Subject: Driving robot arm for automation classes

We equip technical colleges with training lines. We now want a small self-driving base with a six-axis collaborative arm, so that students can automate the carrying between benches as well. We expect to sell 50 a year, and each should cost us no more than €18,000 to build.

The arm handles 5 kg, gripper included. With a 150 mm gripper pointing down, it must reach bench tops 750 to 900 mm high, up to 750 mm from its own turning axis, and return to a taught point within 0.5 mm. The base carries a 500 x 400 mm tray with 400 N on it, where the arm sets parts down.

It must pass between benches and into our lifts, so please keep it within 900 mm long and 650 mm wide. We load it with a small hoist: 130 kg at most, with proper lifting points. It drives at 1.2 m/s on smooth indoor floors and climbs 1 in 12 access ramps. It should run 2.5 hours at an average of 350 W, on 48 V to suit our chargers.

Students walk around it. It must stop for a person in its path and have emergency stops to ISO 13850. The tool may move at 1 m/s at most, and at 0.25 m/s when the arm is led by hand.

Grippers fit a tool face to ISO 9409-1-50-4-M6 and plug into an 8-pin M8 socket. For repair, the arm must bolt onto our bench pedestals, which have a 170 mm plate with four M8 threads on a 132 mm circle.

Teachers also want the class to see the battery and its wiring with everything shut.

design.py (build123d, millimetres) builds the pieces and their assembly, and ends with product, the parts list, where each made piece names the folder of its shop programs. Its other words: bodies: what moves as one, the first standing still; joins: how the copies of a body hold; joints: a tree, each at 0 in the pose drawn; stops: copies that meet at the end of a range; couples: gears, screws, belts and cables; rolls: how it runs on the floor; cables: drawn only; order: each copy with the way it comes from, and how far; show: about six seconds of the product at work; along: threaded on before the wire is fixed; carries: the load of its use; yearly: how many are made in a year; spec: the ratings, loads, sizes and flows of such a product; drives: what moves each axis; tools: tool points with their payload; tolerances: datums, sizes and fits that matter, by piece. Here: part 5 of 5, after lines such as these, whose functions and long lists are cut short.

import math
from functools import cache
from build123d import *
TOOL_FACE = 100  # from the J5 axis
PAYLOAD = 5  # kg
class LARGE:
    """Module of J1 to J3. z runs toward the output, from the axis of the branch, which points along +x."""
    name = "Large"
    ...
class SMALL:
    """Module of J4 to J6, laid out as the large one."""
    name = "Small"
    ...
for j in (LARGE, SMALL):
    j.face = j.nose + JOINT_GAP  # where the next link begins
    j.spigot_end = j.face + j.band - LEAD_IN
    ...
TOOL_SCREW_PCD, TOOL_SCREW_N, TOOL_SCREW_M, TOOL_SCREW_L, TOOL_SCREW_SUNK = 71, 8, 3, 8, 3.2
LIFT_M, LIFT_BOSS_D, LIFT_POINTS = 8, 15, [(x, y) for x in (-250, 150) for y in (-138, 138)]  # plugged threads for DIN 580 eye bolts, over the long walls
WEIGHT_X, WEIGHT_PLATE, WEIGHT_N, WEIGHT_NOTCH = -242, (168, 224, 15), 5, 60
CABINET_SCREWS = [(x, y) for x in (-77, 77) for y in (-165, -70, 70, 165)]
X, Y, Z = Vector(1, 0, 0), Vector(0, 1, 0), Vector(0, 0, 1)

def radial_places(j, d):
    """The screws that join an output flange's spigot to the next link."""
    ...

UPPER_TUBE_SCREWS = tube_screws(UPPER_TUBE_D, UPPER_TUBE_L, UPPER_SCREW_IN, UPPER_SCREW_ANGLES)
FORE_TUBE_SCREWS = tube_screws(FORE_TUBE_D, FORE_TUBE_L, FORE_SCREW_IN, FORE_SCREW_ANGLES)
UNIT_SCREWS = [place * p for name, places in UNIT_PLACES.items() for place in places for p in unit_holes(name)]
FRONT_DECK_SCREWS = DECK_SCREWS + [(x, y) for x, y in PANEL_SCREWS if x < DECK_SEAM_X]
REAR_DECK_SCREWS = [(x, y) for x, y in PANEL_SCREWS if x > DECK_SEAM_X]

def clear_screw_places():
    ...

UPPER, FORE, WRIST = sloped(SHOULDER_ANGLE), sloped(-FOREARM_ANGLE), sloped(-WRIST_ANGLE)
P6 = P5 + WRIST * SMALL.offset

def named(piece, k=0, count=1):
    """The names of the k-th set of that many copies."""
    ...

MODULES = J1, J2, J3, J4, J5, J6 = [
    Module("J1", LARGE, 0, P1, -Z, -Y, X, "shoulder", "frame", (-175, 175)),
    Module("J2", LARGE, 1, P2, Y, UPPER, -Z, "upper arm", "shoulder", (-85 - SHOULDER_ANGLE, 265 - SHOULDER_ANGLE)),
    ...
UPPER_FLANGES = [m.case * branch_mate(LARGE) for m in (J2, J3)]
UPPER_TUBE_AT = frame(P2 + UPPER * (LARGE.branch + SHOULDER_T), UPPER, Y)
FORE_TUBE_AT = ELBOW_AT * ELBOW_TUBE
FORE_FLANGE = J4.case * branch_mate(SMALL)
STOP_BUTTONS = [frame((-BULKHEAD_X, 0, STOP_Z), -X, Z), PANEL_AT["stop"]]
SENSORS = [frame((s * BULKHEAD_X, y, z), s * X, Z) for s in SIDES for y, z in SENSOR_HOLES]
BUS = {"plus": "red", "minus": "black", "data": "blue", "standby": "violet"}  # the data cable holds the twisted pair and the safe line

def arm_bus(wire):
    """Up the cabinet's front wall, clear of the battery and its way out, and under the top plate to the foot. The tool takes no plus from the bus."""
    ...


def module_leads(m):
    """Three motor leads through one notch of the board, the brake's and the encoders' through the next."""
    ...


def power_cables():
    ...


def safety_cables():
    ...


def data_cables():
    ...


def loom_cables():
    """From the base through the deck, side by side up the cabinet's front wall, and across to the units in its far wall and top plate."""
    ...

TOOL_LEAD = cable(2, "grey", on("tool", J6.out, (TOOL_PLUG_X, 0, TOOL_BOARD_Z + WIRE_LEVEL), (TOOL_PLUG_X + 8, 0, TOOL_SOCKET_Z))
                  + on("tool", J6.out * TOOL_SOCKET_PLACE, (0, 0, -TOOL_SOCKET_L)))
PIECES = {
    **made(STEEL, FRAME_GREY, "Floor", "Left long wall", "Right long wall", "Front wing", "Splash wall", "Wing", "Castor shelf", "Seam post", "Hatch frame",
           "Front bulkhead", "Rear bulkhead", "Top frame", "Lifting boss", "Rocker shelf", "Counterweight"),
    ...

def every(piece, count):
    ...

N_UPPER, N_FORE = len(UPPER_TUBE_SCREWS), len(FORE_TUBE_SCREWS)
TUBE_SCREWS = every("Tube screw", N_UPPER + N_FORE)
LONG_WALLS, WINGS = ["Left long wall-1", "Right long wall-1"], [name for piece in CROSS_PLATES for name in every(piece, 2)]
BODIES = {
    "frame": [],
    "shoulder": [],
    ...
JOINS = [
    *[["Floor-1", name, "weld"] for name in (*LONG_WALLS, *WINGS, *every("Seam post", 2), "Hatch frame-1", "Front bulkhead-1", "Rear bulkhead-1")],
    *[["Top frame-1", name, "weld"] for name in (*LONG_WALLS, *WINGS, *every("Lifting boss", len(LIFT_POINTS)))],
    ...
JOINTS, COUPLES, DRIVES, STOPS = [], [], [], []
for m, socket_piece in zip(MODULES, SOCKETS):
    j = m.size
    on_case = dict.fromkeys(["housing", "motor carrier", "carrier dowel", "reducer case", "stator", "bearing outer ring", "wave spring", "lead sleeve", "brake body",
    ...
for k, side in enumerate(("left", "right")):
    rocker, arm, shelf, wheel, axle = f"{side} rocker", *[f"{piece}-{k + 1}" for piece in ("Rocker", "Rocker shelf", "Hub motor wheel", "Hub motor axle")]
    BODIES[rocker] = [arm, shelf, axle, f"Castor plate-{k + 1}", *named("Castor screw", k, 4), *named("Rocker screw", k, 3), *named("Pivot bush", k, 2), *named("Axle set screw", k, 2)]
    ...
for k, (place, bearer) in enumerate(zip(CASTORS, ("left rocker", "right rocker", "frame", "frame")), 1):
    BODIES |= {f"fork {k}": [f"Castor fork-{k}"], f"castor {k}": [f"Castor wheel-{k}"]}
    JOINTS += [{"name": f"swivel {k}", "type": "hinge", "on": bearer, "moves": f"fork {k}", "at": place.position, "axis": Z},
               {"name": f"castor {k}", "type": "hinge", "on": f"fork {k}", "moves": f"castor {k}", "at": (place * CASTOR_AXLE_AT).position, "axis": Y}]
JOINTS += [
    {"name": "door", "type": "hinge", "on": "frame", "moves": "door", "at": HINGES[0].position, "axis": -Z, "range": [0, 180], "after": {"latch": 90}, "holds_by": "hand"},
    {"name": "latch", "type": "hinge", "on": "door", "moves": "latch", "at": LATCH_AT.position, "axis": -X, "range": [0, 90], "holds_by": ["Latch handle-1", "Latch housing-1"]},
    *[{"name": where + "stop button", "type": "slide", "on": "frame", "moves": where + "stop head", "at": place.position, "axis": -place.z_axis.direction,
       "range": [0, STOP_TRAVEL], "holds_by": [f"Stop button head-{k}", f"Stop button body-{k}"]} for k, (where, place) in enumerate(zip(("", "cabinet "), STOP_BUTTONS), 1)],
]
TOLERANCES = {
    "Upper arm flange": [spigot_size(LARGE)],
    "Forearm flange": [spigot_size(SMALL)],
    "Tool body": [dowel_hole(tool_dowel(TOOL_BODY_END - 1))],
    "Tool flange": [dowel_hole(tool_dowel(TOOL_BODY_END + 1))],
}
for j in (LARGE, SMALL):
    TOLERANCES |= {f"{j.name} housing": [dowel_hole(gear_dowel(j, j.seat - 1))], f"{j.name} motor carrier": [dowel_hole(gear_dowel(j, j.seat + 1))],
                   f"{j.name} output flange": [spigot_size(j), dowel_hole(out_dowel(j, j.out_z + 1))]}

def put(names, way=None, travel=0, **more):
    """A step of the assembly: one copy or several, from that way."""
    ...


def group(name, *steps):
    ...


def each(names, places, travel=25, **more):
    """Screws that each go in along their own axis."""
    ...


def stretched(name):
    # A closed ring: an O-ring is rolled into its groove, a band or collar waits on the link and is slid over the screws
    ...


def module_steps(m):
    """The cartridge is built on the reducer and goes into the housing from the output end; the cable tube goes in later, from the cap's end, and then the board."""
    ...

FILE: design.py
def coupling(m):
    """The radial screws into a module's output flange, and the band over them."""
    return [*each(m.all("radial screw", m.size.radial_n), [m.out * p for p in radial_places(m.size, m.size.neck)]), stretched(m.one("band"))]


def cap_steps(m):
    return [group(f"{m.name} cap", put(m.one("cap ring")), put(m.one("cap cover"), -m.axis, 15), stretched(m.one("cap seal"))),
            put(f"@{m.name} cap", -m.axis, 20), put(m.all("cap screw", 4), -m.axis, 15)]


def castor_steps(k):
    return [put([f"Castor {part}-{k + 1}" for part in ("plate", "fork", "wheel")], -Z, 110), put(named("Castor screw", k, 4), -Z, 110)]


def rocker_steps(k, way):
    """The rocker goes on its pivot from the side, with its wheel; its shelf comes through the front wing from ahead."""
    bushes = named("Pivot bush", k, 2)
    return [group(f"rocker {k + 1}", put(f"Rocker-{k + 1}"), put(bushes[0], -Y, 15), put(bushes[1], Y, 15),
                  put([f"Hub motor axle-{k + 1}", f"Hub motor wheel-{k + 1}"], way, 50), put(named("Axle set screw", k, 2), Z, 25)),
            put(f"Wheel grommet-{k + 1}", way, 15), put(f"@rocker {k + 1}", way, 120), put(f"Pivot washer-{k + 1}", way, 70), put(f"Pivot screw-{k + 1}", way, 70),
            put(f"Rocker shelf-{k + 1}", -X, 270), put(named("Rocker screw", k, 3), Z, 60), *castor_steps(k)]


def guard_steps(k):
    """Each nut comes in by the deck's opening, along the inside of a long wall."""
    out, inward = SENSORS[k].z_axis.direction, -math.copysign(20, SENSORS[k].position.Y) * Y
    return [put(f"Guard sensor-{k + 1}", out, 40), put(f"Guard sensor nut-{k + 1}", path=[-12 * out, inward, *[-170 * out] * (out.X > 0), 60 * Z])]


def stop_steps(k):
    out = STOP_BUTTONS[k - 1].z_axis.direction
    return [put([f"Stop button body-{k}", f"Stop button head-{k}"], out, 60), put(f"Stop button nut-{k}", -out, 20), put(f"Stop button contacts-{k}", -out, 20)]


def panel_steps(k, side, way):
    nuts = named("Clinch nut", k, 4)
    return [group(f"{side} short", put(f"{side} short panel-1"), put(nuts[0], -Z, 10)), group(f"{side} long", put(f"{side} long panel-1"), put(nuts[1:], -Z, 10)),
            put(f"@{side} short", way, 40), put(f"@{side} long", way, 40), put(named("Seam screw", k, 4), way, 15)]


def upper_arm_screws(k):
    places = [UPPER_FLANGES[k] * p for p in radial_places(LARGE, LARGE.neck)]
    return each(named("Upper arm screw", k, LARGE.radial_n), places)


ORDER = [
    put("Floor-1"), put(LONG_WALLS, Z, 20), put(["Front bulkhead-1", "Rear bulkhead-1"], Z, 120), put("Pivot axle-1", Y, 460),
    *[step for k, way in ((1, -Y), (2, Y)) for step in (
        group(f"wing {k}", put(f"Wing-{k}"), put(f"Castor shelf-{k}", X, 15)), put(f"@wing {k}", way, 160), put([f"Front wing-{k}", f"Splash wall-{k}"], way, 160))],
    put([*every("Seam post", 2), "Hatch frame-1"], Z, 120), group("top frame", put("Top frame-1"), put(every("Lifting boss", len(LIFT_POINTS)), -Z, 15)), put("@top frame", Z, 20), *castor_steps(2), *castor_steps(3),
    put(every("Counterweight screw", 4), Z, 130), *[put(name, Z, 130) for name in every("Counterweight", WEIGHT_N)], put(every("Counterweight nut", 4), Z, 130),
    put(["Main switch-1", "Charging socket-1"], X, 40), put(every("Bulkhead screw", 6)[2:], -X, 20),
    put(["Arm controller-1", "Computer-1", "Safety controller-1", "Wheel driver-1", "Converter-1", "Safety relay-1", *every("Contactor", 2)], Z, 130),
    put(every("Unit screw", len(UNIT_SCREWS)), Z, 130), put(every("Power board standoff", 4), Z, 130), put("Power board-1", Z, 130), put(every("Power board screw", 4), Z, 130),
    group("rear deck", put("Rear deck-1"), put("Deck grommet-1", Z, 15)), put("@rear deck", Z, 20),
    group("cabinet", put("Cabinet shell-1"), put(every("Lap strip", 2), Z, 500), put("Keeper-1", Z, 230), put("Battery rail-1", Z, 470), put("Battery key-1", Z, 450),
          put("Cabinet floor-1", -Z, 20), put("Top plate-1", Z, 20), put(every("Foot dowel", 2), Z, 25), put(every("Foot insert", 4), Z, 25),
          put(named("Hinge nut", 0, 4), path=[[-30, 0, 0], [0, -160, 0]]), put("Display-1", -Y, 500), put(every("Cable clamp", 2) + every("Loom clamp", 2), path=[[110, 0, 0], [0, -400, 0]]),
          *stop_steps(2), put(["Reset button-1", "Release button-1", "Teach button-1", "Network socket-1", "USB socket-1"], Y, 35),
          put(every("Button nut", 3) + every("Data socket nut", 2), -Y, 500), put(["Warning lamp-1", "Antenna-1"], Z, 20)),
    put("@cabinet", Z, 30), put(every("Cabinet screw", len(CABINET_SCREWS)), path=[[0, 0, 20], [0, -450, 0]]),

    # All that follows goes in, and comes out again, while the cabinet stands; so do the electrical units, with a ball-end key
    *rocker_steps(0, -Y), *rocker_steps(1, Y), *[step for k in range(len(SENSORS)) for step in guard_steps(k)], *stop_steps(1),
    put("Depth camera-1", -X, 40), put(named("Bulkhead screw", 0, 2), X, 20),
    put("Scanner grommet-1", X, 15), group("scanner", put("Laser scanner-1"), put("Scanner bracket-1", Z, 20), put(every("Scanner screw", 4), Z, 15)),
    put("@scanner", X, 40), put(every("Bracket screw", 2), X, 40),
    put(every("Hatch magnet", 2), -Y, 10), *panel_steps(0, "Left", -Y), *panel_steps(1, "Right", Y), put("Hatch-1", -Y, 15), put(every("Hatch screw", 2), -Y, 15),
    put("Nose-1", -X, 70), put(named("Cover screw", 0, 4), -X, 15),
    put("Tail-1", X, 90), put(named("Cover screw", 1, 4), X, 15),
    put("Deck-1", Z, 20), put(every("Deck screw", len(FRONT_DECK_SCREWS + REAR_DECK_SCREWS)), Z, 20), put(every("Lifting plug", len(LIFT_POINTS)), Z, 15),
    put(["Battery socket-1", *every("Socket contact", 2)], path=[[0, 0, -11.5], [0, -280, 0]]), put(every("Socket screw", 2), path=[[0, 0, 25], [0, -280, 0]]),
    put("Battery-1", path=[[0, 0, 8], [220, 0, 0]]), put("Battery strap-1", path=[[0, 0, 10.5], [110, 0, 0], [0, 0, -20], [110, 0, 0]]), put(every("Strap screw", 2), X, 200),
    group("door", put("Door-1"), put(named("Hinge nut", 1, 4), -X, 10), put(["Latch housing-1", "Latch handle-1"], X, 90), put("Latch nut-1", -X, 80),
          *[put([f"Hinge fixed leaf-{k}", f"Hinge door leaf-{k}"], X, 15) for k in (1, 2)], put(named("Hinge screw", 1, 4), X, 15)),
    put("@door", X, 90), put(named("Hinge screw", 0, 4), X, 15),
    put("Latch cam-1", path=[[-36.5, 0, 0], [0, -420, 0]]),  # it is fitted and set with the door open
    put("Clear side-1", -Y, 90), *each(every("Clear side screw", 6), clear_screw_places(), 15),

    *[step for m in MODULES for step in module_steps(m)],
    group("upper arm", put("Upper arm tube-1"), put("Upper arm flange-1", -UPPER, 35), put("Upper arm flange-2", UPPER, 35),
          *each(TUBE_SCREWS[:N_UPPER], [UPPER_TUBE_AT * p for p in UPPER_TUBE_SCREWS]), put(every("Upper arm pin", 2), Y, 15)),
    group("forearm", put("Elbow-1"), put("Forearm tube-1", FORE, 35), put("Forearm flange-1", FORE, 35),
          *each(TUBE_SCREWS[N_UPPER:], [FORE_TUBE_AT * p for p in FORE_TUBE_SCREWS]), put("Forearm pin-1", -Y, 15)),
    put("Foot-1", Z, 20), put(every("Foot bolt", 4), Z, 70),
    put("@J1", Z, 30), *coupling(J1), put("@J2", -Y, 30), *coupling(J2),

    put("@upper arm", UPPER, 30), *upper_arm_screws(0), stretched("Collar-1"), put("@J3", UPPER, 30), *upper_arm_screws(1), stretched("Collar-2"),
    put("@forearm", Y, 30), *coupling(J3),
    put("@J4", FORE, 30), *each(every("Forearm screw", SMALL.radial_n), [FORE_FLANGE * p for p in radial_places(SMALL, SMALL.neck)]), stretched("Small band-4"),
    put("@J5", -Y, 30), *coupling(J4), put("@J6", WRIST, 30), *coupling(J5), put("Tool body-1", -Y, 20), *coupling(J6),
    put(every("Tool board standoff", 3), -Y, 30), group("tool board", put("Tool board-1"), put("Tool board grommet-1", -Y, 10)), put("@tool board", -Y, 30),
    put(every("Tool board screw", 3), -Y, 30), put("Tool socket-1", -WRIST, 14), put("Tool dowel-1", -Y, 15), put("Tool flange-1", -Y, 15), put(every("Tool screw", TOOL_SCREW_N), -Y, 20),
    *[step for m in MODULES for step in cap_steps(m)],
]

product = {
    "name": "Mobile manipulator with a six-axis collaborative arm",
    "yearly": 50,
    "pieces": PIECES,
    "bodies": BODIES,
    "joins": JOINS,
    "tolerances": {piece: {"features": features} for piece, features in TOLERANCES.items()},
    "joints": JOINTS,
    "stops": STOPS,
    "couples": COUPLES,
    "drives": DRIVES,
    "tools": [{"on": "Tool flange-1", "at": P6 - Y * TOOL_FACE, "payload_kg": PAYLOAD}],
    "rolls": {"along": [-1, 0, 0], "wheels": [["left wheel", "Hub motor wheel-1"], ["right wheel", "Hub motor wheel-2"], *[[f"castor {k}", f"Castor wheel-{k}"] for k in (1, 2, 3, 4)]]},
    "cables": [*power_cables(), *safety_cables(), *data_cables(), *loom_cables(), *[c for wire in BUS for c in arm_bus(wire)], *[c for m in MODULES for c in module_leads(m)], TOOL_LEAD],
    "order": ORDER,
    "carries": [{"on": ["Deck-1"], "newtons": 400}],
    "show": [
        {"move": {"roll": 350}, "seconds": 1.2},
        {"move": {"J1": -80, "J2": -5, "J3": 30, "J4": 49.4, "J5": 90, "J6": -90}, "seconds": 1.5},
        {"move": {"J2": -22, "J3": 32, "J4": 34.4}, "seconds": 0.7},
        {"move": {"J2": 10, "J3": 0, "J4": 34.4, "J6": 0}, "seconds": 0.7},
        {"move": {"J1": 10, "J2": -42, "J3": 5, "J4": -102.6, "J5": -90, "J6": 90}, "seconds": 1.5},
        {"move": {"J1": 0, "J2": 0, "J3": 0, "J4": 0, "J5": 0, "J6": 0, "roll": 600}, "seconds": 1.4},
    ],
    "spec": {
        "grams": 102000,
        "size": [787, None, 1119],
        "volts": 48,
        "watts": 350,
        "run_hours": 2.5,
        "mates": [["Tool flange-1", "PCD 50"], ["Foot-1", "PCD 132"]],
    },
}
